People who travel on foot, cycle or ski want to film from the air, but a camera aircraft that fills a rucksack gets left at home. They need a folding camera quadcopter that fits a jacket pocket or small bag, opens without tools, and gives a level picture while the aircraft tilts. It must sense obstacles ahead, behind and below. It flies in dry weather from flat ground. The propellers may come off for packing.

The maker is a volume consumer-electronics factory. Final assembly is by hand at benches with hand-held drivers, so each fastener must be reachable from an open side as the build goes up.

| Item | Target or limit |
|---|---|
| Yearly volume | 500,000 |
| Factory cost | 260 USD at most |
| Mass, ready to fly | 500 g at most |
| Packed size, propellers off | 190 x 95 x 65 mm at most |
| Hover | 0.34 h on one charge, at 80 W |
| Supply | 11.55 V nominal, to suit the existing charger |
| Camera module (given) | 12 MP, 1/2.3 inch, 4:3; body 12.4 x 11.6 mm, lens barrel 10 mm |
| Picture | level up to 25 degrees of roll either way, with at least 10 MP left |
| View | from straight down to 15 degrees above level |
| Landing | three times its weight, shared by any two feet |
| Air temperature | 0 to 40 °C |
| Card | microSD, 15 x 11 x 1 mm, changed without tools |
| Data port | USB Type-C, plug moulding 12.35 x 6.5 mm |

**Design reasoning**

**What hovering on 80 W demands**

80 W for 0.34 h is 27.2 Wh. Three lithium polymer cells in series give 11.55 V x 2.375 Ah = 27.4 Wh, so there is almost nothing to spare. A safe landing needs charge left, so the pack must get larger cells, sized once that reserve is worked out; case and bay grow with them, and their weight must be saved elsewhere to stay at 80 W. The model below still has the small cells, and can't be released until they are changed. I aim for 430 g, because hover power grows faster than mass and 500 g would not hover on 80 W.

Each rotor then lifts 0.43 x 9.81 / 4 = 1.05 N. With a 135 mm propeller the ideal power is 5.8 W. At 60% efficiency the shaft needs 9.7 W. Four motors at 70% draw about 55 W, which leaves 25 W for electronics and camera. Full speed, 15,000 rpm against about 9,200 in hover, gives (15,000/9,200)² = 2.7 times the thrust, or 2.8 N a rotor.

On landing at the 500 g limit, each of two feet takes 3 x 4.9 / 2 = 7.4 N.

**Getting 180 mm of arms into 95 mm**

| Choice | Alternative | Why it loses |
|---|---|---|
| Front arms fold back, rear arms fold under | Fixed arms | 180 mm wide over the motors |
| | All four fold in one plane | Folded motors lie 20 mm apart, so each 135 mm propeller would have to pass the other's hub and could not lie along the body |
| Hand folds with sprung cams | Motorised folds | Four more drives, against the cost aim |
| One-piece propellers on a twist lock | Hinged blades | Eight more hinges to make and balance |
| Three-axis gimbal | Levelling by cropping | At 25 degrees a 4:3 crop keeps 46%, or 5.5 MP |
| Battery enters from below | Battery enters from the tail | Its 40 mm width would take the face needed for port, rear cameras and air outlet |

The front arms turn 96 degrees about upright pins. The rear arms turn 175 degrees about level pins that point outward and forward, so their motors end upside down in the waist.

**Hinges that press on their stops**

Each hinge has a 4 mm pin, two face cams and a spring. The spring gives about 10 N/mm x 3.5 mm = 35 N. A ramp rises 1.1 mm in 32 degrees, so the torque is 35 x 1.1 / 0.559 = 69 N·mm before friction.

The front cams have valleys 120 degrees apart for a 96-degree fold. At either stop they stand 12 degrees up a ramp and still push. The rear cams use one lobe on each of two tracks, and stand 14 degrees up.

Rotor lift pushes a rear arm on to its stop. A landing does the same: 7.4 N x 35 mm / 6.9 mm = 38 N on the frame's lug, about 8 MPa in bending at its root.

A front leg swings 95 degrees. Its foot then stands about 10 mm outboard of its pin, so weight holds it open.

| Axis | Needs | Has |
|---|---|---|
| Rotor | 0.010 N·m in hover, 0.027 at full thrust | 0.018 rated, 0.034 peak; two 2 x 5 x 2.5 bearings |
| Front fold | to stay open | 0.069 N·m, or 1.3 N sideways at the rotor |
| Rear fold | to stay open | 0.069 N·m, and lift helps |
| Gimbal, each axis | 27 g x 0.4 mm out of balance = 0.1 N·mm | 3 N·mm rated |

**A steady camera in the nose**

Three small direct-drive motors carry the camera: pan ±12, roll ±30, tilt -100 to +22 degrees. A zinc back and a zinc side weight balance it, so the motors have little weight to hold up. Four thin silicone balls isolate it at an estimated 50 Hz, against 153 Hz from the rotors in hover. A clear protector clips over it for carrying.

**Heat, air and sensing**

Processor and radio give off 5 W under a closed canopy. A finned sink with a 25 mm blower takes air from the gimbal bay and sends it out of the tail. Six fins and the floors between them offer about 2,600 mm². At 50 W/m²K they run some 40 K above the air.

Stereo pairs look forward, back and down, on cast brackets that hold their spacing. An infrared ranger helps below.

**Wires through moving joints**

The front wires wrap round the pin in a groove of the arm's root. The rear wires pass through the pin: three 0.8 mm wires make a 1.7 mm bundle in a 1.9 mm liner. Motor wires are soldered to the drive board; flat cables join most of the other boards. The gimbal's cables pass through its hollow motors.

**Materials and processes at 500,000 a year**

| Pieces | Material | Process and what it asks |
|---|---|---|
| Mid frame, arms, rear feet, propellers and seats | PA6-GF30 | moulded; draft, open channels |
| Canopy, shell, trim, legs, wire covers | PC-ABS | moulded; thin walls, mostly 1.1 to 1.8 mm |
| Bezel, protector, lamp lenses | PC | moulded |
| Battery case, base and latch covers | PC-ABS V0 | moulded, then welded |
| Doors | TPU | moulded; soft grip ribs |
| Gimbal frames, brackets, heat sink | aluminium A380 | die cast; screw holes drilled |
| Balance weight, camera back | zinc | die cast |
| Cams | stainless 420 | metal injection moulded |
| Front pins | stainless 304 | headed, cheaper than turning |
| Rear pins | stainless 303 | turned from tube |
| Motor bases, bell caps | aluminium 6061-T6 | turned, for true bearing and shaft seats |

Cells, stators, magnets, bearings, gimbal motors, cameras, blower, screws and clips are bought.

**Building upward, and opening again**

1. Build the motors and screw them to the arms. Screw the rear arms' hinge housings into the frame.
2. Press the front pins in from below; drop cams, spring and arm over each and clip it.
3. Fit the gimbal, drive board, core board, heat sink and blower, all from above.
4. Add the tail panel, satellite board and belly unit, then the upper shell, trim, canopy and bezel.
5. Latch in the battery and twist on the propellers.

For service the bezel is pulled off its tape, then the canopy unsnaps, and the trim comes off its tape to show the shell screws. An arm is changed with its motor, which means unsoldering three wires.

**Check against the brief**

| Target | Verdict |
|---|---|
| 500,000 a year | not shown yet: most form comes from tools; motor parts and rear pins are turned; mould cavities and bench hours are to be worked out |
| 260 USD | not costed; hand folds, one-piece propellers and headed pins serve it; to be priced before release |
| 500 g | met with the small cells, 430 g; larger ones would have to add 500 - 430 = 70 g to miss it |
| 190 x 95 x 65 mm | met with the small cells, 168 x 86 x 57 mm; to be checked with larger ones, which must grow upward, as the floor is close below, and may lift deck and canopy by 65 - 57 = 8 mm |
| 0.34 h at 80 W | missed once charge is kept for landing, and to be tested; 27.4 / 80 = 0.34 h only with the pack fully drained |
| 11.55 V | met, 3 x 3.85 V |
| Level to 25 degrees, 10 MP | met, 30 degrees and 12 MP |
| Straight down to 15 degrees up | reach met in hover, 100 down and 22 up; at 15 up nose and propellers enter the picture, whose top looks 15 + 29 = 44 degrees up while a front blade passes at 36, so the lens must move forward, or both nose and rotors back; in fast forward flight the nose dips and the upward view shrinks; past 22 - 15 = 7 degrees of dip the target is missed, as is straight down past 100 - 90 = 10 degrees of nose-up, and more upward tilt would show more of the nose: does the buyer need both ends at speed? |
| Landing | to be tested; see below |
| 0 to 40 °C | to be tested; the sink may reach 80 °C, so chip temperatures must be worked out, as must the cells' charge at 0 °C |
| Card and port | openings met, sockets not in the model yet; a 14 mm door passes the 11 mm card; the port's 13 x 7 mm opening leaves (7 - 6.5) / 2 = 0.25 mm above and below the plug, where 12.6 x 6.6 mm would leave only 0.05 mm, less than mouldings scatter |
| Obstacles ahead, behind, below | to be tested: each pair's range against the braking distance |
| Opened and built by hand | met: folds, latches, doors and propellers need no tools; each screw enters from an open side |

Weak spots, the first still open:

- A landing puts 7.4 N x 69 mm = 0.51 N·m on a front hinge. The arm's bore holds the pin over less than 5 mm, partly in a neck under 1 mm thick. This is the first thing to test, after working out the neck's stress; a longer bore would ease it. The second is the clip groove of a rear pin, which the same landing bends at up to 25 N x 17.5 mm / 2.5 mm³ = 175 MPa; annealed 303 yields at about 240, so the notch must be reckoned in and the pin thickened if it fails.
- On its legs the aircraft stands 7.5 degrees nose up, and the belly clears the floor by only about 1.5 mm at the tail.
- With propellers left on, the folded width grows to about 110 mm.
- The cells have 1.7 mm to swell, 9% of their stack.
- Motors and vents are unsealed, and the doors have no tethers.

design.py (build123d, millimetres) builds the pieces and their assembly, and ends with product, the parts list, where each made piece names the folder of its shop programs. Its other words: bodies: what moves as one, the first standing still; joins: how the copies of a body hold; joints: a tree, each at 0 in the pose drawn; stops: copies that meet at the end of a range; followers: pushed along until they touch; springs: their two ends; cables: drawn only; order: each copy with the way it comes from, and how far; show: about six seconds of the product at work; limbs: a latch, tab or flap that bends as part of its piece; yearly: how many are made in a year; spec: the ratings, loads, sizes and flows of such a product; drives: what moves each axis; tools: tool points with their payload; balances: it walks, flies, swims or balances. Part 1 of 4:

FILE: design.py
import functools
import math

from build123d import *

# The nose points to -y. Left is the aircraft's left, +x; right-hand pieces are mirrored from the left ones.

WALL = 1.2
DRAFT = 0.7
CAST_DRAFT = 2.5
BOSS_D, PILOT_D, CLEAR_D, HEAD_D = 3.8, 1.4, 1.9, 3.7  # for 1.7 thread-forming screws
TAP_D = 1.6  # M1.6 x 0.35

# Canopy: rows of (y, half width, crown height); its sections lean forward with the chin
LEAN, LEAN_Z = 13, 34
CANOPY_ROWS = [(-85.5, 11.5, 36.4), (-82, 18.2, 37.9), (-78, 23.4, 39.2), (-73, 27.6, 40.5), (-67, 30.7, 41.8), (-60, 32.4, 43), (-50, 33, 44.2),
               (-35, 33, 45.4), (-15, 33, 46.2), (10, 33, 46.5), (40, 33, 46.3), (70, 33, 45.5)]
CANOPY_SAG, SHOULDER_R = 0.0036, 4
CANOPY_WAIST, CANOPY_TAIL = (24.6, -8.2), (14.2, 60.3)
CANOPY_PLAN = [(0, -85.2, 70), (19, -82.9, 8), (36, -70), (36, -22.5), (*CANOPY_WAIST, 6), (*CANOPY_TAIL, 4.5), (0, 61.9, 70)]
SKIRT_PROFILE = [(80, 37), (-18.2, 37), (-21.5, 30.8, 4), (-56, 30.8, 40), (-70.2, 32.2, 1.5), (-66.2, 9, 2), (-95, 9), (-95, -5), (80, -5)]
HOOK_YS, HOOK_Z, HOOK_TIP, BARB = (-2, 44), 39.2, 37, 0.4

# Tail: the crown that the grey frame and the black inset follow, as rows of (y, height)
CROWN_ROWS = [(-30, 44.3), (0, 44.3), (25, 44.3), (42, 44.3), (56, 43.6), (70, 42), (79, 40.1), (88, 37.3)]
CROWN_SAG, TRIM, INSET_DROP = 0.005, 1.1, 0.6
TRIM_OUTER = [(20.9, 2), (33.5, 30.5, 17), (31.1, 56, 150), (27.1, 80.8, 8), (0, 83.9, 130)]
TRIM_INNER = [(0, 72.6, 80), (19.2, 70.8, 4.5), (23.3, 39.8, 4), (17.9, 30)]
TRIM_PEGS = [(26, 24), (25.8, 50), (12, 77)]
SHELL_PLAN = [(24.3, -22), (24.7, 12.5, 25), (32.8, 30.5, 17), (30.6, 55, 0.5), (37.9, 56.2, 2.5), (38.4, 65, 7), (27.3, 75.8, 3), (23.6, 80.7, 6), (0, 83.3, 130)]
SHELL_SCREWS = [(20, -18.5), (20.9, 26), (18.6, 76.2)]
SHELL_SEAT_Z = 34.2
EAR_SEAM, SEAM_WIDE, SEAM_DEEP = (29.6, 72.4), 0.5, 0.25

# Mid frame
RIM_Z, SILL_Z, DECK_Z, DECK_TOP = 33, 5, 23.4, 24.5
FLANK_X, STEP_Y, TAIL_Y = 22.6, -26, 81.2
FLARE = [(-26, 0.9), (-12, 1), (2, 1.2), (13, 2.2), (23, 5.6), (33, 8.3), (43, 7.8), (49, 5), (55, 1.4), (63, 0.8), (73, 0.8)]
FLARE_LEVELS = [(22, 0), (26, 0.12), (29.5, 0.45), (33, 1)]
BAY_X, BAY_FRONT, BAY_REAR, DECK_END = 20.4, -40, 43, 66.5
NOSE_X, NOSE_Y, GIMBAL_BAY_X, CHIN_Z, LEDGE = 21.7, -67.5, 20.1, 8.5, 1
SHELF_Z, BRACKET_Z, BRACKET_TOP = 14, 30.3, 31.8
SHELF_PLAN = [(21, -67.5), (26, -66.5, 3), (33.3, -60.5, 6), (32.6, -39, 14), (25.7, -27.8, 6), (21, -24.6)]
SHELF_SEAM_Z, CHEEK_CREASE = 11.6, [(-29.8, SHELF_Z - 1), (STEP_Y + 0.5, SHELF_Z - 1), (STEP_Y + 0.5, 30)]
EAR_Y0, EAR_Y1, EAR_Z = -8, 17.5, 24.6
SHOULDER_Z, SHOULDER_HALF = 13.4, 6
PANEL_X, PANEL_Y, PANEL_Z = 16.5, 79.3, 7.5
CARD_Y, CARD_HALF, CARD_TOP = 62, 7, 12.6
BRACKET_SCREWS = [(22.2, -65.6), (18.4, -38.2)]
STACK_SCREWS = [(13.5, -31.5), (13.5, 24)]
COVER_SCREWS = [(19.3, 46), SHELL_SCREWS[2]]
SATELLITE_SCREWS = [(8, 31), (8, 63.5)]
PLUG_SCREWS = [(10.2, 39.9)]  # hold the drive board on each side of the battery plug

# Arms: each has its origin on the floor under its motor, and its x outward along the beam
FRONT_PAD, FRONT_SWEEP, FRONT_PIVOT, FRONT_FOLD = (80, -70), -7, (27.5, -58), 96
REAR_PAD, REAR_SWEEP, REAR_PIVOT, REAR_AXIS, REAR_FOLD = (79.2, 69.6), 14, (33.4, 62.1, 20), -40.5, 175
PAD_Z, PAD, CANT, TIP_R = 23, 1.6, 4, 9
BEAM_EDGE, BARREL_R = 0.8, 5.4
FRONT_MID, FRONT_HALF, FRONT_SPLAY = -2.4, 4.6, 4  # the beam's underside, and the lean of its forward face
REAR_MID, REAR_HALF, REAR_SPLAY = -1.7, 5, 9
FRONT_TOP, FRONT_BOTTOM, FRONT_SLOPE, FRONT_TIP_Z = 28.7, 14.6, 1.8, 11.2
REAR_TOP, REAR_BOTTOM, REAR_SLOPE, REAR_TIP_Z = 28.5, 14.6, 3, 18.6
FRONT_COVER, REAR_COVER, COVER = (-37.5, -9.9), (-39.5, -10.3), 1.1
LEG_PIN, LEG_PIN_D, LEG_SWING, KNUCKLE_R, KNUCKLE_HALF = (5.2, 13.6), 1.5, 95, 2.5, 2.05
LEG_BORE, STEM_HALF = 1.6, 2.4
# A sprung plunger bears on a ramp of the knuckle at each end of the swing, and holds the leg on its stop
DETENT_LOW, DETENT_RAMP, NOSE_R, NOSE_HALF_ANGLE = 1.7, (-5, 20), 0.6, 40  # the ramp's foot and shoulder, in degrees from the plunger's axis
PLUNGER_L, PLUNGER_HALF, PLUNGER_HIGH, TUNNEL_END, TUNNEL_MOUTH = 7.6, 2.3, 2.7, -6.3, 2.2
LEG_SPRING = dict(wire=0.45, outer=2.6, active_coils=6, free_length=7, fitted_length=5.6)
LEG_PLAN, LEG_PEGS, LEG_CHEEK, TOE_LIP = [(7.8, 6, 0.6), (-1.5, 6), (-27.2, 3.4, 0.6)], [(2.2, 3.4)], (-2.5, 5.1), 1.2
LEG_Z, LEG_TOP, LEG_COVER = 6, 7.8, 1.7
FOOT_PAD = (5, 3.4, 0.8)

# Folding hinges: a pin, two face cams and a spring; cams, journals and clips run in lithium grease
PIN_D, PIN_PRESS, PIN_BORE, PIN_CLIP_D = 4, 0.04, 2.2, 7
CAM_D, CAM_FLATS, CAM_BASE, CAM_LIFT, CAM_RAMP, CAM_SEAT = 8, 6.9, 2.2, 1.1, 32, 2.2
CAM_JOURNAL, CAM_TRACK_D, CAM_GATE, CAM_PLAY, CAM_PRESS, CRUSH_D, CRUSH = 1.9, 6.1, 3.65, 0.04, 0.015, 1.2, 0.16
FRONT_LOBES, FRONT_PHASE, FRONT_KEY, REAR_PHASE = 3, 12, 120, 14  # a phase is how far up its ramp a cam stands when the arm is on a stop
HINGE_SPRING = dict(wire=0.9, outer=6.6, active_coils=3.5, free_length=10.5, fitted_length=7)
FRONT_PIN_Z, PIN_STEP_D, ROOT_TOP, WIRE_SHELF_Z, WIRE_GROOVE = 9.7, 4.3, 29.45, 25.9, (3, 6.8)
LUG_ARC, LUG_HIGH, REAR_LUG_HIGH, HINGE_GAP = 36, 3, 2.2, 0.3

# Rotors: heights from the motor's underside
MOTOR_R, RIB, GROOVE = 9, 1.2, 0.6
BASE_H, BASE_FLOOR, SPIGOT_D, TUBE_D, TUBE_TOP = 4.9, 2.8, 7, 6.4, 12
SHAFT_D, BEARING_D, BEARING_W, BEARING_ZS = 2, 5, 2.5, (0, 9.5)  # bearing MR52ZZ
STATOR_D, STATOR_Z, STATOR_H, MAGNET_BORE, SLEEVE_BORE = 14, 5.7, 6, 14.4, 16.6
BELL_Z, CAP_Z, SLEEVE_TOP, CAP_TOP = 5.5, 12.8, 13.8, 15.2
MOTOR_SCREW_R, SEAT_SCREW_R, WIRE_HOLE = 5.7, 6.2, 2.6
SEAT_R, SEAT_TOP, SEAT_SCREW_Z, LUG_Z, LUG_TOP, LUG_R, LOCK_TURN, DETENT = 8.5, 19, 16.9, 16.7, 17.9, 4.7, 62, 0.4
CCW_LUG, CW_LUG, POCKET_AT = (17, LUG_R), (24, 4.2), 65  # half angle and reach of the lugs: neither hand enters the other's seat
STEM_D, HUB_R, HUB_Z, HUB_TOP, BELL_SEAM = 6.2, 7.3, 19.6, 24, 0.25
PROP_SPRING = dict(wire=0.4, outer=3.8, active_coils=4, free_length=9, fitted_length=6.2)
# Blade rows: radius, leading edge, trailing edge, height of the leading edge, pitch angle, thickness
BLADE_ROWS = [(5, 3.8, -3.4, 21.7, 13, 1.7), (8, 4.5, -5.3, 22, 14, 1.6), (12, 5, -8.3, 22.3, 18, 1.5), (17, 5.3, -10, 22.5, 21, 1.45), (24, 5.4, -10.1, 22.6, 21.5, 1.4),
              (36, 5, -8.2, 22.4, 19, 1.3), (50, 4.2, -5.9, 21.9, 14.5, 1.2), (60, 3.6, -4.7, 21.5, 12, 1.15), (68, 3.1, -4, 21.2, 11, 1.1)]
PROP_R, FRONT_STOW = 67.5, -23
PROP_ANGLES = [-18, -5.5, -3.5, -0.5]  # front left, front right, rear left, rear right

# Nose
VISOR_X, VISOR_Z, VISOR_R, EYE_X = 23.8, 31.4, 4.6, 17.8
MOUTH = [(20.9, 29), (23.7, 5), (23.7, -5)]
GIMBAL = (0, -63, 14)
DISC_Z, DISC_D, DISC_Y, DISC_BLEND = 13.6, 19.4, -80.4, 2.5

# Board stack
DRIVE_Z, CORE_Z, SINK_Z, SINK_TOP, FIN_TOP, SATELLITE_Z, TAIL_BOARD_Z = 26.8, 31.3, 34.3, 35.5, 43.8, 36.5, 10
BAFFLE_Y, BAFFLE, BAFFLE_Z = -6.5, 3, 28  # the bulkhead between the blower's intake and its outlet
INERTIAL_AT, INERTIAL, INERTIAL_WALL, MOUNT = (0, 52), (14, 12), 1.2, 3

ADD, CUT, KEEP = Mode.ADD, Mode.SUBTRACT, Mode.INTERSECT
SIDE = Plane.YZ  # sketches in (y, z), depth along x
AHEAD = Plane.XZ  # sketches in (x, z), depth along -y
ASTERN = Plane((0, 0, 0), (-1, 0, 0), (0, 1, 0))  # sketches in (-x, z), depth along y


def tan(angle):
    return math.tan(math.radians(angle))


def polar(r, angle):
    return r * math.cos(math.radians(angle)), r * math.sin(math.radians(angle))


def rect(x0, x1, y0, y1, r=0):
    return [(x0, y0, r), (x1, y0, r), (x1, y1, r), (x0, y1, r)]


def square(at, size, r=0):
    return rect(at[0] - size / 2, at[0] + size / 2, at[1] - size / 2, at[1] + size / 2, r)


def centred(size, r=0, at=(0, 0)):
    return rect(at[0] - size[0] / 2, at[0] + size[0] / 2, at[1] - size[1] / 2, at[1] + size[1] / 2, r)


def both(half):
    """Points with their mirror images across x = 0."""
    return [*half, *((-p[0], *p[1:]) for p in reversed(half) if p[0])]


def along(half):
    """Points with their mirror images across y = 0."""
    return [*half, *((p[0], -p[1], *p[2:]) for p in reversed(half) if p[1])]


def between(rows, x):
    """The value at x in rows of (x, value)."""
    (a, u), (b, v) = next(((p, q) for p, q in zip(rows, rows[1:]) if x <= q[0]), rows[-2:])
    return u + (v - u) * (x - a) / (b - a)


def even(rows, count):
    """Rows at even steps, on curves through the given ones that never overshoot them."""
    steps = [math.dist(a, b) for a, b in zip(rows, rows[1:])]
    rates = [[(v - u) / h for u, v in zip(a, b)] for a, b, h in zip(rows, rows[1:], steps)]
    slopes = [rates[0], *([2 * p * q / (p + q) if p * q > 0 else 0 for p, q in zip(a, b)] for a, b in zip(rates, rates[1:])), rates[-1]]
    out = []
    for i in range(count):
        s, k = i * sum(steps) / (count - 1), 0
        while k < len(steps) - 1 and s > steps[k]:
            s, k = s - steps[k], k + 1
        t, h = s / steps[k], steps[k]
        out.append([(1 + 2 * t) * (1 - t) ** 2 * a + t * (1 - t) ** 2 * h * p + t * t * (3 - 2 * t) * b + t * t * (t - 1) * h * q
                    for a, b, p, q in zip(rows[k], rows[k + 1], slopes[k], slopes[k + 1])])
    return out


def outline(points, depth=0, inset=0, plane=Plane.XY):
    """A sketch: the polygon through (x, y, corner radius), drawn in by inset."""
    spots = [Vector(p[0], p[1]) for p in points]
    after = spots[1:] + spots[:1]
    hand = math.copysign(1, sum(a.cross(b).Z for a, b in zip(spots, after)))
    ways = [(b - a).normalized() for a, b in zip(spots, after)]
    corners = []
    for point, spot, come, go in zip(points, spots, ways[-1:] + ways, ways):
        spot += Vector(0, 0, hand).cross(come + go) * (inset / (1 + come.dot(go)))
        turn = math.atan2(come.cross(go).Z, come.dot(go))
        if len(point) > 2 and point[2]:
            r = max(point[2] - inset * math.copysign(1, turn * hand), 0.2)
            reach = r * math.tan(abs(turn) / 2)
            corners.append([spot - come * reach, spot + (go - come).normalized() * r * (1 / math.cos(turn / 2) - 1), spot + go * reach])
        else:
            corners.append([spot])
    edges = []
    for corner, following in zip(corners, corners[1:] + corners[:1]):
        edges += [Edge.make_three_point_arc(*corner)] if len(corner) > 1 else []
        edges.append(Edge.make_line(corner[-1], following[0]))
    return plane.offset(depth) * Face(Wire(edges))


def block(points, start, end, draft=0, inset=0, plane=Plane.XY, mode=ADD):
    """Feature: the polygon extruded from start to end, narrowing by the draft."""
    base = outline(points, start, inset, plane)
    if not draft:
        return extrude(base, end - start, dir=plane.z_dir, mode=mode)
    return loft([base, outline(points, end, inset + abs(end - start) * tan(draft), plane)], ruled=True, mode=mode)


def pegs(spots, d, start, end, draft=0, plane=Plane.XY, mode=ADD):
    """Feature: round bosses or holes of diameter d at start, narrowing toward end by the draft."""
    made, length = [], abs(end - start)
    for x, y in spots:
        seat = Plane(plane.from_local_coords((x, y, start)), plane.x_dir, plane.z_dir * math.copysign(1, end - start))
        made.append(Solid.make_cone(d / 2, d / 2 - length * tan(draft), length, seat) if draft else Solid.make_cylinder(d / 2, length, seat))
    return add(made, mode=mode) if BuildPart._get_context(log=False) else Part() + made


def peg(d, start, end, draft=0, at=(0, 0), plane=Plane.XY, mode=ADD):
    return pegs([at], d, start, end, draft, plane, mode)


def turned(points, inset=0, mode=ADD):
    """Feature: the section through (r, z) revolved about z."""
    return revolve(outline(points, inset=inset, plane=Plane.XZ), Axis.Z, mode=mode)


def sector(r0, r1, start, end, z0, z1, plane=Plane.XY, mode=ADD, draft=0):
    """Feature: a part of a ring, between two angles, narrowing toward z1 by the draft."""
    lean = abs(z1 - z0) * tan(draft)
    radial = Plane(plane.origin, plane.from_local_coords((*polar(1, start), 0)) - plane.origin, plane.from_local_coords((*polar(1, start - 90), 0)) - plane.origin)
    return revolve(outline([(r0, z0), (r1, z0), (r1 - lean, z1), (r0 + lean, z1)], plane=radial), Axis(plane.origin, plane.z_dir), end - start, mode=mode)


def mirrored(part):
    with BuildPart() as other:
        add(part.mirror(Plane.YZ))
    return other.part


def other_hand(part):
    with BuildPart() as other:
        add(part.mirror(Plane.XZ))
    return other.part


def cam_seat(start, end, plane=Plane.XY, draft=0, play=0.1, mode=CUT):
    """Feature: the round seat with two flats that keeps a cam from turning."""
    def face(depth, less):
        r, flat = CAM_D / 2 + play - less, CAM_FLATS / 2 + play - less
        x = math.sqrt(r * r - flat * flat)
        return plane.offset(depth) * Face(Wire([Edge.make_line((x, flat), (-x, flat)), Edge.make_three_point_arc((-x, flat), (-r, 0), (-x, -flat)),
                                                Edge.make_line((-x, -flat), (x, -flat)), Edge.make_three_point_arc((x, -flat), (r, 0), (x, flat))]))
    return loft([face(start, -abs(end - start) * tan(draft) / 2), face(end, abs(end - start) * tan(draft) / 2)], ruled=True, mode=mode)


def cam_rise(phase):
    """How far two cams stand apart when turned by phase out of their valleys."""
    return CAM_LIFT * (1 - tan(CAM_RAMP / 2 - phase) / tan(CAM_RAMP / 2)) / 2


PULL = Vector(0, -tan(LEAN), 1).normalized()
LEANING = Plane((0, 0, 0), (1, 0, 0), PULL)
FRONT_ARM = Pos(*FRONT_PAD) * Rot(Z=FRONT_SWEEP)
REAR_ARM = Pos(*REAR_PAD) * Rot(Z=REAR_SWEEP)
MOTOR_SEAT = Plane(Pos(Z=PAD_Z) * Rot(Y=CANT))
HINGE = Plane(REAR_PIVOT, (*polar(1, REAR_AXIS + 90), 0), (*polar(1, REAR_AXIS), 0))  # depth along the rear folding axis
HINGE_PLAN = Plane((*REAR_PIVOT[:2], 0), HINGE.z_dir, (0, 0, 1))
ROOT = Plane(REAR_ARM.inverse() * HINGE.location)  # the same axis in the rear arm's own frame
FRONT_HINGE = Plane((*FRONT_PIVOT, 0))
BARREL = Plane(FRONT_ARM.inverse() * FRONT_HINGE.location)
FRONT_BEAM, REAR_BEAM = Plane(Rot(Y=FRONT_SLOPE)), Plane(Rot(Y=REAR_SLOPE))
PADDLE = Plane((0, FRONT_MID, 0))  # a leg lies under the middle of its beam
MOTOR_SCREWS = [polar(MOTOR_SCREW_R, 120 * k) for k in range(3)]
SEAT_SCREWS = both([(SEAT_SCREW_R, 0)])
FRONT_CAM_Z = SHELF_Z - CAM_SEAT
FRONT_SPRING_Z = FRONT_CAM_Z + 2 * CAM_BASE + CAM_LIFT + cam_rise(FRONT_PHASE)
REAR_SPRING_S = -CAM_JOURNAL - CAM_BASE - CAM_LIFT - cam_rise(REAR_PHASE)
TUBE_FLOOR = REAR_SPRING_S - HINGE_SPRING["fitted_length"]
TUBE_END = TUBE_FLOOR - 1.6
CRADLE_END = TUBE_END - 3.6


# ---------------------------------------------------------------- shells

@functools.cache
def canopy_body(wall=0):
    """The canopy's outer form, or what lies a wall further in."""
    sections, rows = [], even(CANOPY_ROWS, 24)
    for k, (y, half, top) in enumerate(rows):
        a, b = rows[max(k - 1, 0)], rows[min(k + 1, len(rows) - 1)]
        half, top = half - wall * math.hypot(1, (b[1] - a[1]) / (b[0] - a[0])), top - wall * 1.03
        r = SHOULDER_R - 0.6 * wall
        edge = half - r - 0.3
        low, slope = top - CANOPY_SAG * edge ** 2, 2 * CANOPY_SAG * edge
        at = lambda x, z: Vector(x, y - (z - LEAN_Z) * tan(LEAN), z)
        side = [(edge, low), (half - 0.4, low - slope * r), (half - 0.1, low - slope * r - r), (half + 0.5, 3 - wall)]
        left, right = [at(*p) for p in side], [at(-x, z) for x, z in side]
        sections.append(Wire([Edge.make_line(left[3], left[2]), Edge.make_bezier(*left[2::-1]), Edge.make_bezier(left[0], at(0, 2 * top - low), right[0]),
                              Edge.make_bezier(*right[:3]), Edge.make_line(right[2], right[3]), Edge.make_line(right[3], left[3])]))
    return Solid.make_loft(sections)


@functools.cache
def crown(drop=0):
    """All that lies under the tail's crown, lowered by drop."""
    sections, half = [], 45
    for y, top in even(CROWN_ROWS, 11):
        sag = CROWN_SAG * half ** 2
        a, b = Vector(half, y, top - drop - sag), Vector(-half, y, top - drop - sag)
        c, d = Vector(-half, y, 20 - drop), Vector(half, y, 20 - drop)
        sections.append(Wire([Edge.make_bezier(a, (0, y, top - drop + sag), b), Edge.make_line(b, c), Edge.make_line(c, d), Edge.make_line(d, a)]))
    return Solid.make_loft(sections)


def crown_z(x, y):
    return between(CROWN_ROWS, y) - CROWN_SAG * x * x


def canopy_x(y):
    return between([CANOPY_WAIST[::-1], CANOPY_TAIL[::-1]], y)


PLINTH_PLAN = both([(CANOPY_WAIST[0], -30), CANOPY_WAIST, (*CANOPY_TAIL, 4.5), CANOPY_PLAN[-1]])
PLINTH_IN, PLINTH_WALL = 1.3, 1.1
PLINTH_OPENING = PLINTH_IN + PLINTH_WALL - 0.13
VISOR = rect(-VISOR_X, VISOR_X, VISOR_Z - VISOR_R, VISOR_Z + VISOR_R, VISOR_R - 0.1)


def hook_plane(y):
    """Across the canopy's edge at y: x outward from the plinth's inner face, y up."""
    out = Vector(CANOPY_TAIL[1] - CANOPY_WAIST[1], CANOPY_WAIST[0] - CANOPY_TAIL[0]).normalized()
    return Plane(Vector(canopy_x(y), y) - out * (PLINTH_IN + PLINTH_WALL + 0.1), out, out.cross(Vector(0, 0, 1)))


def leaning_plan(points, z):
    """A plan drawn at height z, as the canopy's mould sees it."""
    return [(*tuple(LEANING.to_local_coords(Vector(p[0], p[1], z(p[1]))))[:2], *p[2:]) for p in points]


NOSE_SLIDE = Plane((0, -76.5, VISOR_Z), (1, 0, 0), (0, -1, -tan(LEAN)))


def visor_opening(mode=ADD):
    """Features: the openings for the bezel and, under it, the gimbal."""
    return [block(VISOR, 70, 110, plane=AHEAD, mode=mode), block(both(MOUTH), 62, 110, plane=AHEAD, mode=mode),
            block(rect(0.05 - VISOR_X, VISOR_X - 0.05, -VISOR_R, VISOR_R - 1.5, VISOR_R - 0.8), -0.6, 35, plane=NOSE_SLIDE, mode=mode)]


def hook_root(y):
    """Height of the canopy's underside at its edge beside a hook."""
    return between([row[::2] for row in CANOPY_ROWS], y) - CANOPY_SAG * canopy_x(y - 3) ** 2 - WALL - 0.15


@functools.cache
def make_canopy():
    with BuildPart() as hooks:
        for y in HOOK_YS:
            plane = hook_plane(y)
            tip = Plane(plane.origin + Vector(0, 0, HOOK_TIP), plane.x_dir)
            root = Plane(tip.origin + PULL * 10, plane.x_dir)
            loft([outline(rect(-1.15, -0.1, -2.4, 2.8), plane=tip), outline(rect(-1.25, 0.2, -2.8, 3.2), plane=root)], ruled=True)
            block([(-0.4, HOOK_Z), (BARB + 0.1, HOOK_Z), (BARB + 0.1, HOOK_Z - 0.6), (-0.4, HOOK_TIP + 0.1)], -1.6, 2, plane=plane)
            block(rect(-0.5, 4, hook_root(y), 47), -1.8, 3.6, plane=plane)
        add(canopy_body(WALL / 2), mode=KEEP)
    with BuildPart() as canopy:
        add(canopy_body())
        add(canopy_body(WALL), mode=CUT)
        block(SKIRT_PROFILE, -40, 40, plane=SIDE, mode=CUT)
        visor_opening(CUT)
        add([hooks.part, hooks.part.mirror(Plane.YZ)])
        block(leaning_plan(both(CANOPY_PLAN), lambda y: between([(-84, 36.5), (-22, 39), (-8, 43.5), (60, 45)], y)), -30, 90, plane=LEANING, mode=KEEP)
    return canopy.part


@functools.cache
def make_tail_frame():
    with BuildPart() as trim:
        block(both(TRIM_OUTER), 30, 50)
        block(both([(canopy_x(0) - 1.1, 0), *TRIM_INNER[::-1]]), 30, 50, mode=CUT)
        add(crown(), mode=KEEP)
        add(crown(TRIM), mode=CUT)
        for x, y in both(TRIM_PEGS):
            peg(1.6, crown_z(x, y) - 0.6, crown_z(x, y) - 3, at=(x, y))
    return trim.part


@functools.cache
def shell_room():
    with BuildPart() as room:
        block(both([(SHELL_PLAN[0][0], -28), *SHELL_PLAN[1:]]), RIM_Z - 1, 50, DRAFT, WALL)
        add(crown(TRIM + WALL), mode=KEEP)
    return room.part


def arm_reliefs(mode=ADD):
    """Features: room under the shell's ears for the rear arms' roots as they swing."""
    ear = [tuple(HINGE_PLAN.from_local_coords(corner[:2]))[:2] for corner in rect(0.3, 10, -7, 7)]
    return [block([(side * x, y) for x, y in ear], RIM_Z - 1, RIM_Z + 0.6, 5, mode=mode) for side in (1, -1)]


@functools.cache
def make_upper_shell():
    with BuildPart() as inset:
        block(both([(15, 30), *TRIM_INNER[::-1]]), 36, 50, inset=0.2)
        add(crown(INSET_DROP), mode=KEEP)
    with BuildPart() as plinth:
        block(PLINTH_PLAN, HOOK_Z, 50, DRAFT, PLINTH_IN)
        block(rect(-40, 40, SHELL_PLAN[0][1], 80), 30, 50, mode=KEEP)
        add(canopy_body(WALL), mode=KEEP)
        for y in HOOK_YS:
            block(rect(-30, 30, y - 4.5, y + 2.8), hook_root(y), 50, mode=CUT)
    with BuildPart() as seats:  # sunk screw seats
        pegs(both(SHELL_SCREWS), HEAD_D + 2.5, 45, RIM_Z, DRAFT)
        for x, y in both(SHELL_SCREWS[:1]):
            block(rect(x, x * 1.19, y - 2.6, y + 2.6), 45, RIM_Z, DRAFT)
        add(crown(TRIM + 0.3), mode=KEEP)
    with BuildPart() as seam:  # across each ear
        (x, y), run = EAR_SEAM, SEAM_WIDE * math.sqrt(2)
        for side in (1, -1):
            block([(side * (x + u), y + u + v) for u, v in ((-1.5, 0), (3, 0), (3, run), (-1.5, run))], RIM_Z, 50)
        add(crown(TRIM + SEAM_DEEP), mode=CUT)
    with BuildPart() as shell:
        block(both(SHELL_PLAN), RIM_Z, 50, DRAFT)
        add(crown(TRIM), mode=KEEP)
        add(seam.part, mode=CUT)
        add(inset.part)
        add(shell_room(), mode=CUT)
        add(plinth.part)
        block(PLINTH_PLAN, 50, 30, DRAFT, PLINTH_OPENING, mode=CUT)
        add(seats.part)
        pegs(both(SHELL_SCREWS), HEAD_D + 0.3, 50, SHELL_SEAT_Z, DRAFT, mode=CUT)
        pegs(both(SHELL_SCREWS), CLEAR_D, 30, 40, mode=CUT)
        pegs(both(TRIM_PEGS), 1.7, 30, 50, mode=CUT)
        arm_reliefs(CUT)
    return shell.part


def flank_x(z):
    return FLANK_X + (z - SILL_Z) * tan(1)


def hull_level(z, flare, inset=0):
    """The frame's outline behind the step at height z."""
    x, tail = flank_x(z) - inset, TAIL_Y + (z - SILL_Z) * tan(1) - inset
    side = [Vector(x + flare * out, y - (inset if y == STEP_Y else 0), z) for y, out in FLARE]
    corner = [side[-1], Vector(side[-1].X, tail, z), Vector(PANEL_X + 1, tail, z)]
    flip = lambda points: [Vector(-p.X, p.Y, z) for p in points]
    curve = lambda points: Edge.make_spline(points, parameters=[y for y, _ in FLARE])
    return Wire([Edge.make_line(flip(side)[0], side[0]), curve(side), Edge.make_bezier(*corner), Edge.make_line(corner[2], flip(corner)[2]),
                 Edge.make_bezier(*flip(corner)[::-1]), curve(flip(side)).reversed()])


@functools.cache
def hull(wall=0):
    """The frame's outer form behind the step; with a wall, its room above the deck."""
    levels = [(SILL_Z, 0), *FLARE_LEVELS] if not wall else [(DECK_TOP, between(FLARE_LEVELS, DECK_TOP - wall)), *((z + wall, flare) for z, flare in FLARE_LEVELS[1:])]
    return Solid.make_loft([hull_level(z, flare, wall) for z, flare in levels], ruled=True)


SHOULDER_PLAN = [(-HINGE_GAP, SHOULDER_HALF, 1.5), (-20.5, SHOULDER_HALF), (-20.5, 2), (-HINGE_GAP, -16.8)]
TAIL_ROOM = [(BAY_X + 0.8, BAY_REAR + 1.4), (BAY_X + 0.8, TAIL_Y - 1.4, 5)]
EAR_NOTCH = rect(BAY_X - 1, 30, EAR_Y0 - 0.2, EAR_Y1 + 0.2)
GIMBAL_BAY = rect(-GIMBAL_BAY_X, GIMBAL_BAY_X, NOSE_Y - 5, BAY_FRONT - 1.4)
CATCH_Y, CATCH = -65.2, 0.55
WIRE_NOTCH = rect(19, 23, -56, -50.5)
PLUG_AT = (0, 37.9)
LATCH_HOOKS, LATCH_TOOTH = [(-4.6, 0.6, 2.5), (11, 16.2, 19.3)], rect(18.5, 21.1, 0.9, 5)  # neck and tip of each hook along y; the front one's tooth
PACK_X, PACK_Y0, PACK_Y1, PACK_FLOOR, PACK_TOP, PACK_WALL, PACK_DRAFT = 20, -39.2, 41.9, 1.1, 23, 1, 0.6
PACK = rect(-PACK_X, PACK_X, PACK_Y0, PACK_Y1, 1.6)
BAY_RIBS = [rect(11, 12.4, BAY_FRONT - 0.5, PACK_Y0 + 1), rect(11, 12.4, PACK_Y1 - 1, BAY_REAR + 0.5), *(rect(PACK_X - 1, BAY_X + 0.5, y - 0.7, y + 0.7) for y in (-30, 34))]
INERTIAL_SEAT = centred(INERTIAL, 0.6, INERTIAL_AT)
MOUNTS = both([(4.6, INERTIAL_AT[1] + side * 3.6) for side in (1, -1)])
HOUSING_R, HOUSING_HALF, HOUSING_EAR_Z, HOUSING_EAR = 4.7, 4.6, 27, 1.8
HOUSING_SCREWS = [(-3.7, -7.4), (-11.2, -7.4)]  # along and across the folding axis
LUG_REACH, LUG_HALF_WIDE = 8.2, 2
REAR_LUG = rect(-LUG_REACH, -BARREL_R - 0.2, -LUG_HALF_WIDE, LUG_HALF_WIDE)
WEDGE_POCKET = [(-1.7, -6, 0.5), (-8.2, -6, 0.5), (-1.7, -13.3, 0.5)]


def cradle(more=0):
    """The section of the seat that a rear pivot housing drops into."""
    half, r = HOUSING_HALF + more, HOUSING_R + more
    return [(-half, -r, half - 0.1), (half, -r, half - 0.1), (half + 0.2, RIM_Z - REAR_PIVOT[2] + 10 * more), (-half - 0.2, RIM_Z - REAR_PIVOT[2] + 10 * more)]


def protector_catch(side=1):
    """The plan of the rib on the gimbal bay's wall, and of the notch in the protector's hook that snaps over it."""
    return [(side * (GIMBAL_BAY_X + out), CATCH_Y + y) for out, y in ((0.2, -2.2), (-CATCH, -0.3), (-CATCH, 0.3), (0.2, 2.2))]


def panel_slot(mode=ADD):
    """Features: the notch and the grooves that the tail panel slides down into."""
    return [block(rect(-PANEL_X, PANEL_X, PANEL_Y - 2, PANEL_Y + 6), PANEL_Z, RIM_Z + 1, -DRAFT, mode=mode),
            block(rect(-PANEL_X - WALL, PANEL_X + WALL, PANEL_Y - 0.05, PANEL_Y + WALL + 0.05), PANEL_Z, RIM_Z + 1, -0.55, mode=mode)]


@functools.cache
def make_mid_frame():
    with BuildPart() as shoulder:
        block(SHOULDER_PLAN, RIM_Z, SHOULDER_Z + 2.5, DRAFT, plane=HINGE_PLAN)
        loft([outline(SHOULDER_PLAN, SHOULDER_Z + 2.5, (RIM_Z - SHOULDER_Z - 2.5) * tan(DRAFT), HINGE_PLAN),
              outline([(-0.7, SHOULDER_HALF - 2.6, 1), (-20, SHOULDER_HALF - 2.6), (-20, 2), (-0.7, -16)], SHOULDER_Z, 0, HINGE_PLAN)], ruled=True)
    with BuildPart() as shelf:
        block(SHELF_PLAN, SHELF_Z, SHELF_SEAM_Z, 1)
        block(SHELF_PLAN, SHELF_SEAM_Z, CHIN_Z, 1, SEAM_DEEP + 0.05)
        block(SHELF_PLAN, CHIN_Z - 1, SHELF_Z - 1.4, 1, 1.5, mode=CUT)
        peg(2 * BARREL_R - 0.4, SHELF_Z - 1, FRONT_CAM_Z - 1.3, 1, FRONT_PIVOT)
        peg(PIN_D + 3.4, FRONT_CAM_Z - 1, FRONT_PIN_Z, 1, FRONT_PIVOT)
    with BuildPart() as ribs:  # they locate the battery, with a lead-in
        for rib in BAY_RIBS:
            block(rib, DECK_Z + 0.1, SILL_Z + 5, 0.6)
        loft([outline(PACK, z, (z - PACK_FLOOR) * tan(PACK_DRAFT) - gap) for z, gap in ((SILL_Z + 4, 1.4), (SILL_Z + 9, 0.12), (DECK_TOP, 0.12))], ruled=True, mode=CUT)
    with BuildPart() as frame:
        add(hull())
        add(shoulder.part)
        add(hull(1.4), mode=CUT)
        block([(-1.6, 0), (-19, 0), (-19, -1), (-15, -12), (-1.6, -17)], RIM_Z + 1, DECK_TOP, DRAFT, plane=HINGE_PLAN, mode=CUT)
        block(WEDGE_POCKET, SHOULDER_Z - 1, DECK_Z - 0.4, DRAFT, plane=HINGE_PLAN, mode=CUT)
        # nose walls, hinge shelf and gimbal bay
        block(rect(-NOSE_X, NOSE_X, NOSE_Y, STEP_Y + 1.5), SHELF_Z - 1, BRACKET_Z, DRAFT)
        block(rect(-NOSE_X, NOSE_X, NOSE_Y, STEP_Y + 1.5), SHELF_Z - 1, CHIN_Z, DRAFT)
        block(rect(-FLANK_X, FLANK_X, BAY_FRONT - 1.4, STEP_Y + 1.5), CHIN_Z + 1, SILL_Z, DRAFT)
        add(shelf.part)
        block(CHEEK_CREASE, NOSE_X - 0.6, FLANK_X - 0.1, 20, plane=SIDE)
        block(GIMBAL_BAY, CHIN_Z + WALL, RIM_Z, -DRAFT, mode=CUT)
        block(rect(LEDGE - GIMBAL_BAY_X, GIMBAL_BAY_X - LEDGE, NOSE_Y - 5, BAY_FRONT - 1.4), CHIN_Z - 0.1, CHIN_Z + 2, mode=CUT)
        block(rect(-GIMBAL_BAY_X, GIMBAL_BAY_X, BAY_FRONT - 5, STEP_Y + 4), DECK_TOP, RIM_Z + 1, -DRAFT, mode=CUT)
        block(protector_catch(), CHIN_Z + WALL - 0.2, CHIN_Z + WALL + 2, DRAFT)
        block(WIRE_NOTCH, WIRE_SHELF_Z - 0.3, RIM_Z, -2, mode=CUT)
        # battery bay and sensor room
        block(rect(-BAY_X, BAY_X, BAY_FRONT, BAY_REAR, 1), SILL_Z - 1, DECK_Z, 0.6, mode=CUT)
        block(both(TAIL_ROOM), SILL_Z - 1, DECK_Z, DRAFT, mode=CUT)
        block(both([(BAY_X + 0.5, DECK_END), (BAY_X + 0.5, TAIL_Y - 1.7, 4.7)]), DECK_Z - 1, DECK_TOP + 1, mode=CUT)
        block(EAR_NOTCH, SILL_Z - 1, EAR_Z + 0.4, DRAFT, -0.25, mode=CUT)
        block(rect(-8, 8, PLUG_AT[1] - 2.7, PLUG_AT[1] + 2.7), DECK_Z - 1, DECK_TOP + 1, mode=CUT)
        block(rect(10, 15, 47, 57, 1), DECK_Z - 1, DECK_TOP + 1, mode=CUT)
        block(LATCH_TOOTH, DECK_TOP, DECK_Z + 0.2)
        add(ribs.part)
        # rib of the air bulkhead, and the fence and pockets that locate the inertial unit
        block(rect(-1, BAY_X - 1.4, BAFFLE_Y - 0.6, BAFFLE_Y + 0.6), DECK_TOP, DRIVE_Z - 0.1, DRAFT)
        block(rect(BAY_X - 3.1, BAY_X - 1.4, BAFFLE_Y - 0.6, BAFFLE_Y + 0.6), DECK_TOP, BAFFLE_Z, DRAFT)
        block(INERTIAL_SEAT, DECK_TOP, DECK_TOP + MOUNT + 0.8, DRAFT, -INERTIAL_WALL - 1.4)
        block(INERTIAL_SEAT, DECK_TOP + 0.4, RIM_Z, -DRAFT, -INERTIAL_WALL - 0.4, mode=CUT)
        for spot in MOUNTS:
            block(square(spot, MOUNT + 0.1, 0.5), DECK_TOP, RIM_Z, mode=CUT)
        # seat of the rear pivot housing, and the posts that hold the tail panel
        for end in (SILL_Z, RIM_Z):
            block([(18.6, 75), (21.9, 75), (21.3, 78), (18.6, 79)], DECK_Z, end, DRAFT)
            block(rect(PANEL_X - 1, 21, PANEL_Y - 1.4, TAIL_Y - 0.6), DECK_Z, end, DRAFT)
        block(cradle(0.05), 1, CRADLE_END, plane=HINGE, mode=CUT)
        block(rect(-PANEL_X, PANEL_X, PANEL_Y - 1.2, TAIL_Y - 0.5), SILL_Z, PANEL_Z)
        panel_slot(CUT)
        # screw bosses
        peg(BOSS_D + 0.3, SHELF_Z - 1, BRACKET_Z, DRAFT, BRACKET_SCREWS[0])
        peg(BOSS_D, DECK_Z + 0.5, BRACKET_Z, DRAFT, BRACKET_SCREWS[1])
        pegs(STACK_SCREWS + PLUG_SCREWS, BOSS_D + 0.4, DECK_Z + 0.5, DRIVE_Z, DRAFT)
        pegs(SATELLITE_SCREWS[1:], BOSS_D + 0.3, DECK_Z + 0.5, SATELLITE_Z, DRAFT)
        pegs(SHELL_SCREWS[:2], BOSS_D, DECK_Z + 0.5, RIM_Z, DRAFT)
        peg(BOSS_D + 0.4, DECK_Z + 0.1, RIM_Z, DRAFT, SHELL_SCREWS[2])
        pegs(HOUSING_SCREWS, BOSS_D + 0.2, DECK_Z + 0.1, HOUSING_EAR_Z, DRAFT, HINGE_PLAN)
        pegs(COVER_SCREWS, BOSS_D + 0.4, DECK_Z + 0.1, SILL_Z, DRAFT)
        pegs(BRACKET_SCREWS, PILOT_D, BRACKET_Z, BRACKET_Z - 4.5, mode=CUT)
        pegs(STACK_SCREWS + PLUG_SCREWS, PILOT_D, DRIVE_Z, DECK_Z - 1, mode=CUT)
        pegs(SATELLITE_SCREWS[1:], PILOT_D, SATELLITE_Z, SATELLITE_Z - 5, mode=CUT)
        pegs(SHELL_SCREWS, PILOT_D, RIM_Z, RIM_Z - 4.5, mode=CUT)
        pegs(HOUSING_SCREWS, PILOT_D, HOUSING_EAR_Z, DECK_Z - 0.6, plane=HINGE_PLAN, mode=CUT)
        pegs(COVER_SCREWS, PILOT_D, SILL_Z, SILL_Z + 4.6, mode=CUT)
        # hinge seats and their stop lugs
        sector(CAM_D / 2 + 0.2, BARREL_R + 0.9, 180 - LUG_ARC / 2, 180 + LUG_ARC / 2, SHELF_Z - 1, SHELF_Z + LUG_HIGH, FRONT_HINGE)
        cam_seat(SHELF_Z + 0.1, FRONT_CAM_Z, FRONT_HINGE.rotated((0, 0, FRONT_KEY)), play=CAM_PLAY)
        peg(PIN_STEP_D - PIN_PRESS, FRONT_CAM_Z + 1, CHIN_Z - 1, at=FRONT_PIVOT, mode=CUT)
        block(REAR_LUG, -1, REAR_LUG_HIGH, plane=HINGE)
        split(bisect_by=Plane.YZ, keep=Keep.TOP)
        mirror(about=Plane.YZ)
        block(rect(20, 25, CARD_Y - CARD_HALF, CARD_Y + CARD_HALF), SILL_Z - 1, CARD_TOP, 1, mode=CUT)  # card door
    return frame.part


# ---------------------------------------------------------------- arms

def upright(plan, plane, levels, mode=ADD):
    """Feature: a plan of (rear side, forward side, its lean) lofted straight up through levels of (height, inset) that follow an arm's slope."""
    aft, fore, splay = plan
    section = lambda rise: [*aft, *((u, v + rise * tan(splay), *r) for u, v, *r in fore)]
    return loft([Pos(X=(FRONT_BOTTOM - height) * plane.z_dir.X) * outline(section(height - FRONT_BOTTOM), height, inset, plane) for height, inset in levels], ruled=True, mode=mode)


def beam(plan, plane, bottom, top):
    """Feature: an arm's beam, drafted, with broken top edges."""
    lean = (top - BEAM_EDGE - bottom) * tan(1.1)
    upright(plan, plane, [(bottom, 0), (top - BEAM_EDGE, lean), (top, lean + BEAM_EDGE * 0.6)])


@functools.cache
def tip_room(bottom):
    with BuildPart() as room:
        peg(2 * (TIP_R - WALL) + 0.3, bottom - 1, PAD_Z + 2, DRAFT)
        split(bisect_by=MOTOR_SEAT.offset(-PAD), keep=Keep.BOTTOM)
    return room.part


@functools.cache
def motor_room():
    with BuildPart() as room:
        peg(2 * MOTOR_R + 1.1, PAD_Z - 2, PAD_Z + 12, -DRAFT)
        split(bisect_by=MOTOR_SEAT, keep=Keep.TOP)
    return room.part


def channel(plan, way, plane, top, tip_z):
    """Features: the wire channel under a beam, and the hollow tip with its motor seat."""
    add(motor_room(), mode=CUT)
    upright(plan, plane, [(10, 0), (top - WALL, 0.25)], CUT)
    block(way, 10, PAD_Z - PAD - 0.2, 1, mode=CUT)
    add(tip_room(tip_z), mode=CUT)
    motor_holes(CUT)


def motor_holes(mode=ADD):
    """Features: the motor's pilot, its screw holes and the way of its wires."""
    spots = [tuple(MOTOR_SEAT.from_local_coords((x, y, -PAD / 2)))[:2] for x, y in [(0, 0), (-MOTOR_SCREW_R, 0), *MOTOR_SCREWS]]
    return [pegs(at, d, PAD_Z - 4, PAD_Z + 1.5, mode=mode) for at, d in ((spots[:1], SPIGOT_D + 0.25), (spots[1:2], WIRE_HOLE), (spots[2:], CLEAR_D + 0.1))]


BEAM_WALL = 1.3
FRONT_AFT, FRONT_FORE, REAR_AFT, REAR_FORE = FRONT_MID + FRONT_HALF, FRONT_MID - FRONT_HALF, REAR_MID + REAR_HALF, REAR_MID - REAR_HALF
FRONT_BEAM_PLAN = [(-5, FRONT_AFT), (-41.8, FRONT_AFT, 5), (-49.3, 9.2), (-54.5, 8)], [(-55.6, 1.2), (-42.4, FRONT_FORE, 10), (-5, FRONT_FORE)], FRONT_SPLAY
REAR_BEAM_PLAN = [(-5, REAR_AFT), (-36, REAR_AFT, 30), (-51.5, 6.5)], [(-51.5, REAR_FORE), (-5, REAR_FORE)], REAR_SPLAY
FRONT_CHANNEL = [(-11.6, FRONT_AFT - BEAM_WALL), (-42.3, FRONT_AFT - BEAM_WALL, 3), (-47.6, 6)], [(-48.3, 2.4), (-49.4, -1), (-42, FRONT_FORE + BEAM_WALL, 6), (-11.6, FRONT_FORE + BEAM_WALL)], FRONT_SPLAY
REAR_CHANNEL = [(-12.2, REAR_AFT - BEAM_WALL), (-40, REAR_AFT - BEAM_WALL)], [(-36.4, REAR_FORE + BEAM_WALL), (-12.2, REAR_FORE + BEAM_WALL)], REAR_SPLAY
FRONT_WAY, REAR_WAY = rect(-13, -6, -4, FRONT_AFT - BEAM_WALL - 0.15), rect(-13, -6, -2.1, REAR_AFT - BEAM_WALL - 0.15)  # from the tip into the beam
KNUCKLE_NOTCH = rect(6.8, 12, -KNUCKLE_HALF - 0.3, KNUCKLE_HALF + 0.3)
WIRE_TURN, WIRE_TURN_Z = [(-42.7, -3.7), (-41.9, -4.8), (-34, -4.8), (-34, -0.8), (-39.3, -1.2)], 21.4
KNUCKLE_ROOF = LEG_PIN[1] + 2.76
LENS_Z, LENS_TOP = FRONT_TIP_Z - 0.2, FRONT_TIP_Z + 1.1


def front_lug_room(mode=ADD):
    """Feature: the arc that the frame's stop lug runs in."""
    return sector(2.5, BARREL_R + 1.2, 180 - LUG_ARC / 2 - FRONT_FOLD, 180 + LUG_ARC / 2, SHELF_Z - 1, SHELF_Z + LUG_HIGH + 0.2, BARREL, mode)

def wire_groove(mode=ADD):
    """Feature: the groove in the root's top, under the bracket, in which the wires wrap round the pin."""
    return sector(*WIRE_GROOVE, -42, 185, WIRE_SHELF_Z, BRACKET_Z + 1, BARREL, mode, -1)


@functools.cache
def make_front_arm_left():
    with BuildPart() as arm:
        beam(FRONT_BEAM_PLAN, FRONT_BEAM, FRONT_BOTTOM, FRONT_TOP)
        block(rect(-70, 0, -20, 20), BRACKET_Z - 0.15, 40, mode=CUT)
        peg(2 * BARREL_R + 0.1, SHELF_Z + HINGE_GAP, BRACKET_Z, DRAFT, plane=BARREL)
        peg(2 * TIP_R + 0.3, FRONT_TIP_Z, PAD_Z + 1, DRAFT)
        channel(FRONT_CHANNEL, FRONT_WAY, FRONT_BEAM, FRONT_TOP, FRONT_TIP_Z)
        # cam seat, pin bore, room for the stop lug and way out for the wires
        cam_seat(SHELF_Z, FRONT_SPRING_Z + HINGE_SPRING["fitted_length"], BARREL.rotated((0, 0, FRONT_KEY + FRONT_PHASE)), 0.5)
        peg(CAM_D + 0.4, SHELF_Z, SHELF_Z + CAM_LIFT + 0.2, plane=BARREL, mode=CUT)
        peg(PIN_D + 0.15, SHELF_Z, BRACKET_Z + 1, plane=BARREL, mode=CUT)
        front_lug_room(CUT)
        peg(PIN_CLIP_D + 0.5, ROOT_TOP, BRACKET_Z + 1, -2, plane=BARREL, mode=CUT)
        wire_groove(CUT)
        # fork for the leg, and the ribs that seat the lamp lens
        for side in (1, -1):
            block(rect(2.6, 7.4, side * (KNUCKLE_HALF + 0.05), side * (KNUCKLE_HALF + 1.95)), PAD_Z - PAD, FRONT_TIP_Z, DRAFT)
            block(rect(-1, 0.2, side * 6.8, side * 8.4), PAD_Z - PAD + 0.1, LENS_TOP, DRAFT)
        block(KNUCKLE_NOTCH, FRONT_TIP_Z - 1, KNUCKLE_ROOF, DRAFT, mode=CUT)
        peg(LEG_PIN_D - 0.04, -12, 12, at=LEG_PIN, plane=AHEAD, mode=CUT)
    return arm.part


@functools.cache
def make_front_arm_right():
    return other_hand(make_front_arm_left())


# The root's long ear lies on the frame's lug in flight, and its short one meets the lug from below when folded
ROOT_SECTION = [(BARREL_R - 0.02, 0), *((x, LUG_HALF_WIDE / polar(1, 180 - REAR_FOLD)[0] - x * tan(180 - REAR_FOLD)) for x in (BARREL_R + 0.02, 6.8)), (6.8, 4, 2), (4.4, 10.8, 1.2),
                (-4.4, 10.8, 1.2), (-LUG_REACH, 4.6, 2), (-LUG_REACH, LUG_HALF_WIDE), (-BARREL_R - 0.02, LUG_HALF_WIDE), (0.02 - BARREL_R, 0)]
ROOT_DEPTH, PIN_SEAT = 3.6, 7.4
ROOT_POCKET = rect(-2.8, 2.8, 5.5, 9.2, 0.6)


ROOT_CLIP_S, ROOT_CAM_KEY = 4, 90 + REAR_FOLD / 2


def root_cam_seat():
    """A light press; where the moulding's scatter leaves it wide, four tapered crush ribs on its flats still grip the cam without backlash."""
    plane = Plane(ROOT.location * Rot(Z=ROOT_CAM_KEY))
    with BuildPart() as seat:
        cam_seat(-1, CAM_SEAT, plane, play=-CAM_PRESS, mode=ADD)
        pegs(both(along([(1.2, (CAM_FLATS + CRUSH_D) / 2 - CRUSH)])), CRUSH_D, CAM_SEAT, 0.3, 1, plane, CUT)
    return seat.part


def rear_root_rooms(mode=ADD):
    """Features: pin seat, wire way and coring."""
    return [peg(PIN_D - PIN_PRESS, 0, PIN_SEAT, plane=ROOT, mode=mode), peg(PIN_BORE + 0.6, 0, PIN_SEAT + 1.2, plane=ROOT, mode=mode), block(ROOT_POCKET, -1, 6.8, 1, plane=ROOT, mode=mode)]


def clip_slot(mode=ADD):
    """Feature: the slot, open below, for the clip that holds the arm on its pin."""
    half = PIN_CLIP_D / 2 + 0.1
    return block([(-half - 0.15, -12), (half + 0.15, -12), (half, half, 3), (-half, half, 3)], ROOT_CLIP_S, ROOT_CLIP_S + 1, plane=ROOT, mode=mode)


@functools.cache
def make_rear_arm_left():
    with BuildPart() as arm:
        beam(REAR_BEAM_PLAN, REAR_BEAM, REAR_BOTTOM, REAR_TOP)
        split(bisect_by=ROOT.offset(ROOT_DEPTH - 0.4), keep=Keep.TOP)
        block(ROOT_SECTION, 0, ROOT_DEPTH, plane=ROOT)
        peg(2 * BARREL_R - 0.1, 0, ROOT_DEPTH, plane=ROOT)
        peg(2 * BARREL_R - 0.1, ROOT_DEPTH, PIN_SEAT + 0.4, 28, plane=ROOT)
        peg(2 * TIP_R + 0.2, REAR_TIP_Z, PAD_Z + 1, DRAFT)
        channel(REAR_CHANNEL, REAR_WAY, REAR_BEAM, REAR_TOP, REAR_TIP_Z)
        peg(2 * TIP_R + 0.6, REAR_BOTTOM - 2, REAR_TIP_Z, 2, mode=CUT)
        add(root_cam_seat(), mode=CUT)
        rear_root_rooms(CUT)
        clip_slot(CUT)
        block(WIRE_TURN, 10, WIRE_TURN_Z, 0.6, mode=CUT)
    return arm.part


@functools.cache
def make_rear_arm_right():
    return other_hand(make_rear_arm_left())


def wire_cover(span, half):
    with BuildPart() as cover:
        block(rect(*span, -half, half, 0.4), 0, -COVER, 10)
        for side in (1, -1):
            block(rect(span[0] + 4.5, span[1] - 3, side * (half - 2.7), side * (half - BEAM_WALL - 0.25)), 0, 1, 3)
    return cover.part


@functools.cache
def make_front_wire_cover():
    return wire_cover(FRONT_COVER, FRONT_HALF)


@functools.cache
def make_rear_wire_cover():
    return wire_cover(REAR_COVER, REAR_HALF)


FOOT_WINDOW = [(-5.9, 11.4, 0.7), (-1.2, 4.2, 0.9), (3, 11.4, 0.7)]


@functools.cache
def make_rear_foot():
    with BuildPart() as foot:
        loft([outline(rect(-8.9, 8.9, -8.9, 8.9, 8.8), REAR_TIP_Z), outline(rect(-8.75, 8.6, -8.5, 8.5, 8.4), REAR_TIP_Z - 2.6),
              outline(rect(-8.4, 6.6, -3.4, 3.4, 3), REAR_TIP_Z - 6), outline(rect(-3.6, 2.2, -1.9, 1.9, 0.8), FOOT_PAD[2])], ruled=True)
        peg(2 * (TIP_R - WALL) + 0.1, REAR_TIP_Z, REAR_TIP_Z + 1.2, 2)
        block(rect(-8.7, -7, 0.25 - REAR_WAY[2][1], REAR_WAY[2][1] - 0.25), REAR_TIP_Z, REAR_TIP_Z + 0.9, 2)  # keys it in the wires' way
        loft([outline(rect(-6.8, 6.8, -6.8, 6.8, 6.7), REAR_TIP_Z + 1.3), outline(rect(-6.7, 6.7, -6.7, 6.7, 6.6), REAR_TIP_Z - 2.3),
              outline(rect(-6.6, 5.5, -3, 3, 2.6), REAR_TIP_Z - 4.9)], ruled=True, mode=CUT)
        for side in (1, -1):
            block(FOOT_WINDOW, 0, side * 9, -1.5, plane=AHEAD, mode=CUT)
    return foot.part


@functools.cache
def make_foot_pad():
    with BuildPart() as pad:
        block(rect(-FOOT_PAD[0] / 2, FOOT_PAD[0] / 2, -FOOT_PAD[1] / 2, FOOT_PAD[1] / 2, 0.8), 0, FOOT_PAD[2])
    return pad.part


ANTENNA, ANTENNA_DEEP = rect(-24, -3, -1.9, 1.9), 0.6


RAMP_FOOT, RAMP_SHOULDER = polar(DETENT_LOW, 180 - DETENT_RAMP[0]), polar(KNUCKLE_R, 180 - DETENT_RAMP[1])
RAMP_SLOPE = (RAMP_FOOT[0] - RAMP_SHOULDER[0]) / (RAMP_SHOULDER[1] - RAMP_FOOT[1])
NOSE_CENTRE = LEG_PIN[0] + RAMP_FOOT[0] + RAMP_FOOT[1] * RAMP_SLOPE - NOSE_R * math.hypot(1, RAMP_SLOPE)


def knuckle_section():
    """A stem with a lobe between two ramps, one for each end of the swing."""
    (foot, shoulder), opened = DETENT_RAMP, 180 - LEG_SWING
    crest = LEG_SWING / 2 - shoulder
    lobe = [polar(DETENT_LOW, opened + foot - 30), polar(DETENT_LOW, opened + foot), polar(KNUCKLE_R, opened + shoulder),
            (*polar(KNUCKLE_R / polar(1, crest)[0], opened + LEG_SWING / 2), KNUCKLE_R - 0.1), RAMP_SHOULDER, RAMP_FOOT, polar(DETENT_LOW, 210 - foot)]
    stem = [(-STEM_HALF, -2.6), (-STEM_HALF, LEG_TOP - LEG_PIN[1] - 0.5), (STEM_HALF, LEG_TOP - LEG_PIN[1] - 0.5), (STEM_HALF, 0)]
    return [(LEG_PIN[0] + x, LEG_PIN[1] + z, *r) for x, z, *r in stem + lobe]


@functools.cache
def make_leg_left():
    with BuildPart() as knuckle:
        block(knuckle_section(), KNUCKLE_HALF + 0.1, -KNUCKLE_HALF - 0.1, plane=AHEAD)
        block(rect(0, 10, -KNUCKLE_HALF - 0.03, KNUCKLE_HALF + 0.03), LEG_TOP - 1, PAD_Z, 0.6, mode=KEEP)
    with BuildPart() as leg:
        block(along(LEG_PLAN), LEG_Z, LEG_TOP, 3, plane=PADDLE)
        for side in (1, -1):  # room for the cover's cheeks
            block(rect(LEG_CHEEK[0] - 0.1, 10, side * (LEG_CHEEK[1] - 0.05), side * 8), LEG_Z, LEG_TOP, -1, plane=PADDLE, mode=CUT)
        toe, half, _ = LEG_PLAN[-1]
        block(rect(toe + 0.1, toe + 1.3, 0.15 - half, half - 0.15, 0.4), LEG_TOP, LEG_TOP + TOE_LIP, 3, plane=PADDLE)
        add(knuckle.part)
        block(rect(-9.3, -7.9, -4, 2), LEG_TOP, FRONT_TIP_Z, 3)  # rests on the arm when folded
        peg(LEG_BORE, -4, 4, at=LEG_PIN, plane=AHEAD, mode=CUT)
        block(ANTENNA, LEG_Z, LEG_Z + ANTENNA_DEEP, inset=-0.1, plane=PADDLE, mode=CUT)
        block(rect(-3.5, 2, -0.8, 0.8), LEG_Z - 1, LEG_TOP + 1, plane=PADDLE, mode=CUT)  # way of the coax
        pegs(along(LEG_PEGS), 1.3, LEG_Z - 1, LEG_TOP + 1, plane=PADDLE, mode=CUT)
    return leg.part


@functools.cache
def make_leg_right():
    return other_hand(make_leg_left())


@functools.cache
def make_leg_cover():
    with BuildPart() as cover:
        block(along(LEG_PLAN), LEG_Z, LEG_TOP, 1, -0.1)
        block(rect(-40, 20, -LEG_CHEEK[1], LEG_CHEEK[1]), LEG_Z, LEG_TOP, -1, mode=CUT)
        block(rect(-40, LEG_CHEEK[0], -10, 10), LEG_Z, LEG_TOP, -1, mode=CUT)
        block(along(LEG_PLAN), LEG_Z, LEG_Z - LEG_COVER, 12, -0.1)
        pegs(along(LEG_PEGS), 1.2, LEG_Z, LEG_TOP - 0.1)
    return cover.part


SPRING_FACE = TUNNEL_END + LEG_SPRING["fitted_length"]


@functools.cache
def make_leg_plunger():
    z, half = LEG_PIN[1], PLUNGER_HIGH / 2
    tip = NOSE_CENTRE + NOSE_R / polar(1, NOSE_HALF_ANGLE)[1]
    front = tip - half / tan(NOSE_HALF_ANGLE)
    with BuildPart() as plunger:
        block(rect(front - PLUNGER_L, front, -PLUNGER_HALF, PLUNGER_HALF), z - half, z + half)
        block([(front, z - half), (tip, z, NOSE_R), (front, z + half)], 0.2 - KNUCKLE_HALF, KNUCKLE_HALF - 0.2, plane=AHEAD)
        block(rect(TUNNEL_END, SPRING_FACE, -1.4, 1.4), z - half, z + half, mode=CUT)
    return plunger.part


# ---------------------------------------------------------------- rotors

SPIGOT_H, LAND_D, SHOULDER_D, BASE_RIM, LEAD, GROOVE_DEEP = 0.7, 4.2, 7.4, 1.3, 0.2, 0.5
BEARING_SEAT_D, LAND = BEARING_D - 0.01, (BEARING_ZS[0] + BEARING_W, BEARING_ZS[1])  # the land between the bearings takes the thrust
CAP_HUB_D, CAP_SEAT_D, CAP_VENT_D, SHAFT_SEAT_D = 3, SLEEVE_BORE + 0.04, 2.6, SHAFT_D + 0.02
BASE_GROOVES = [RIB + 0.1 + k * (RIB + GROOVE) for k in range(2)]
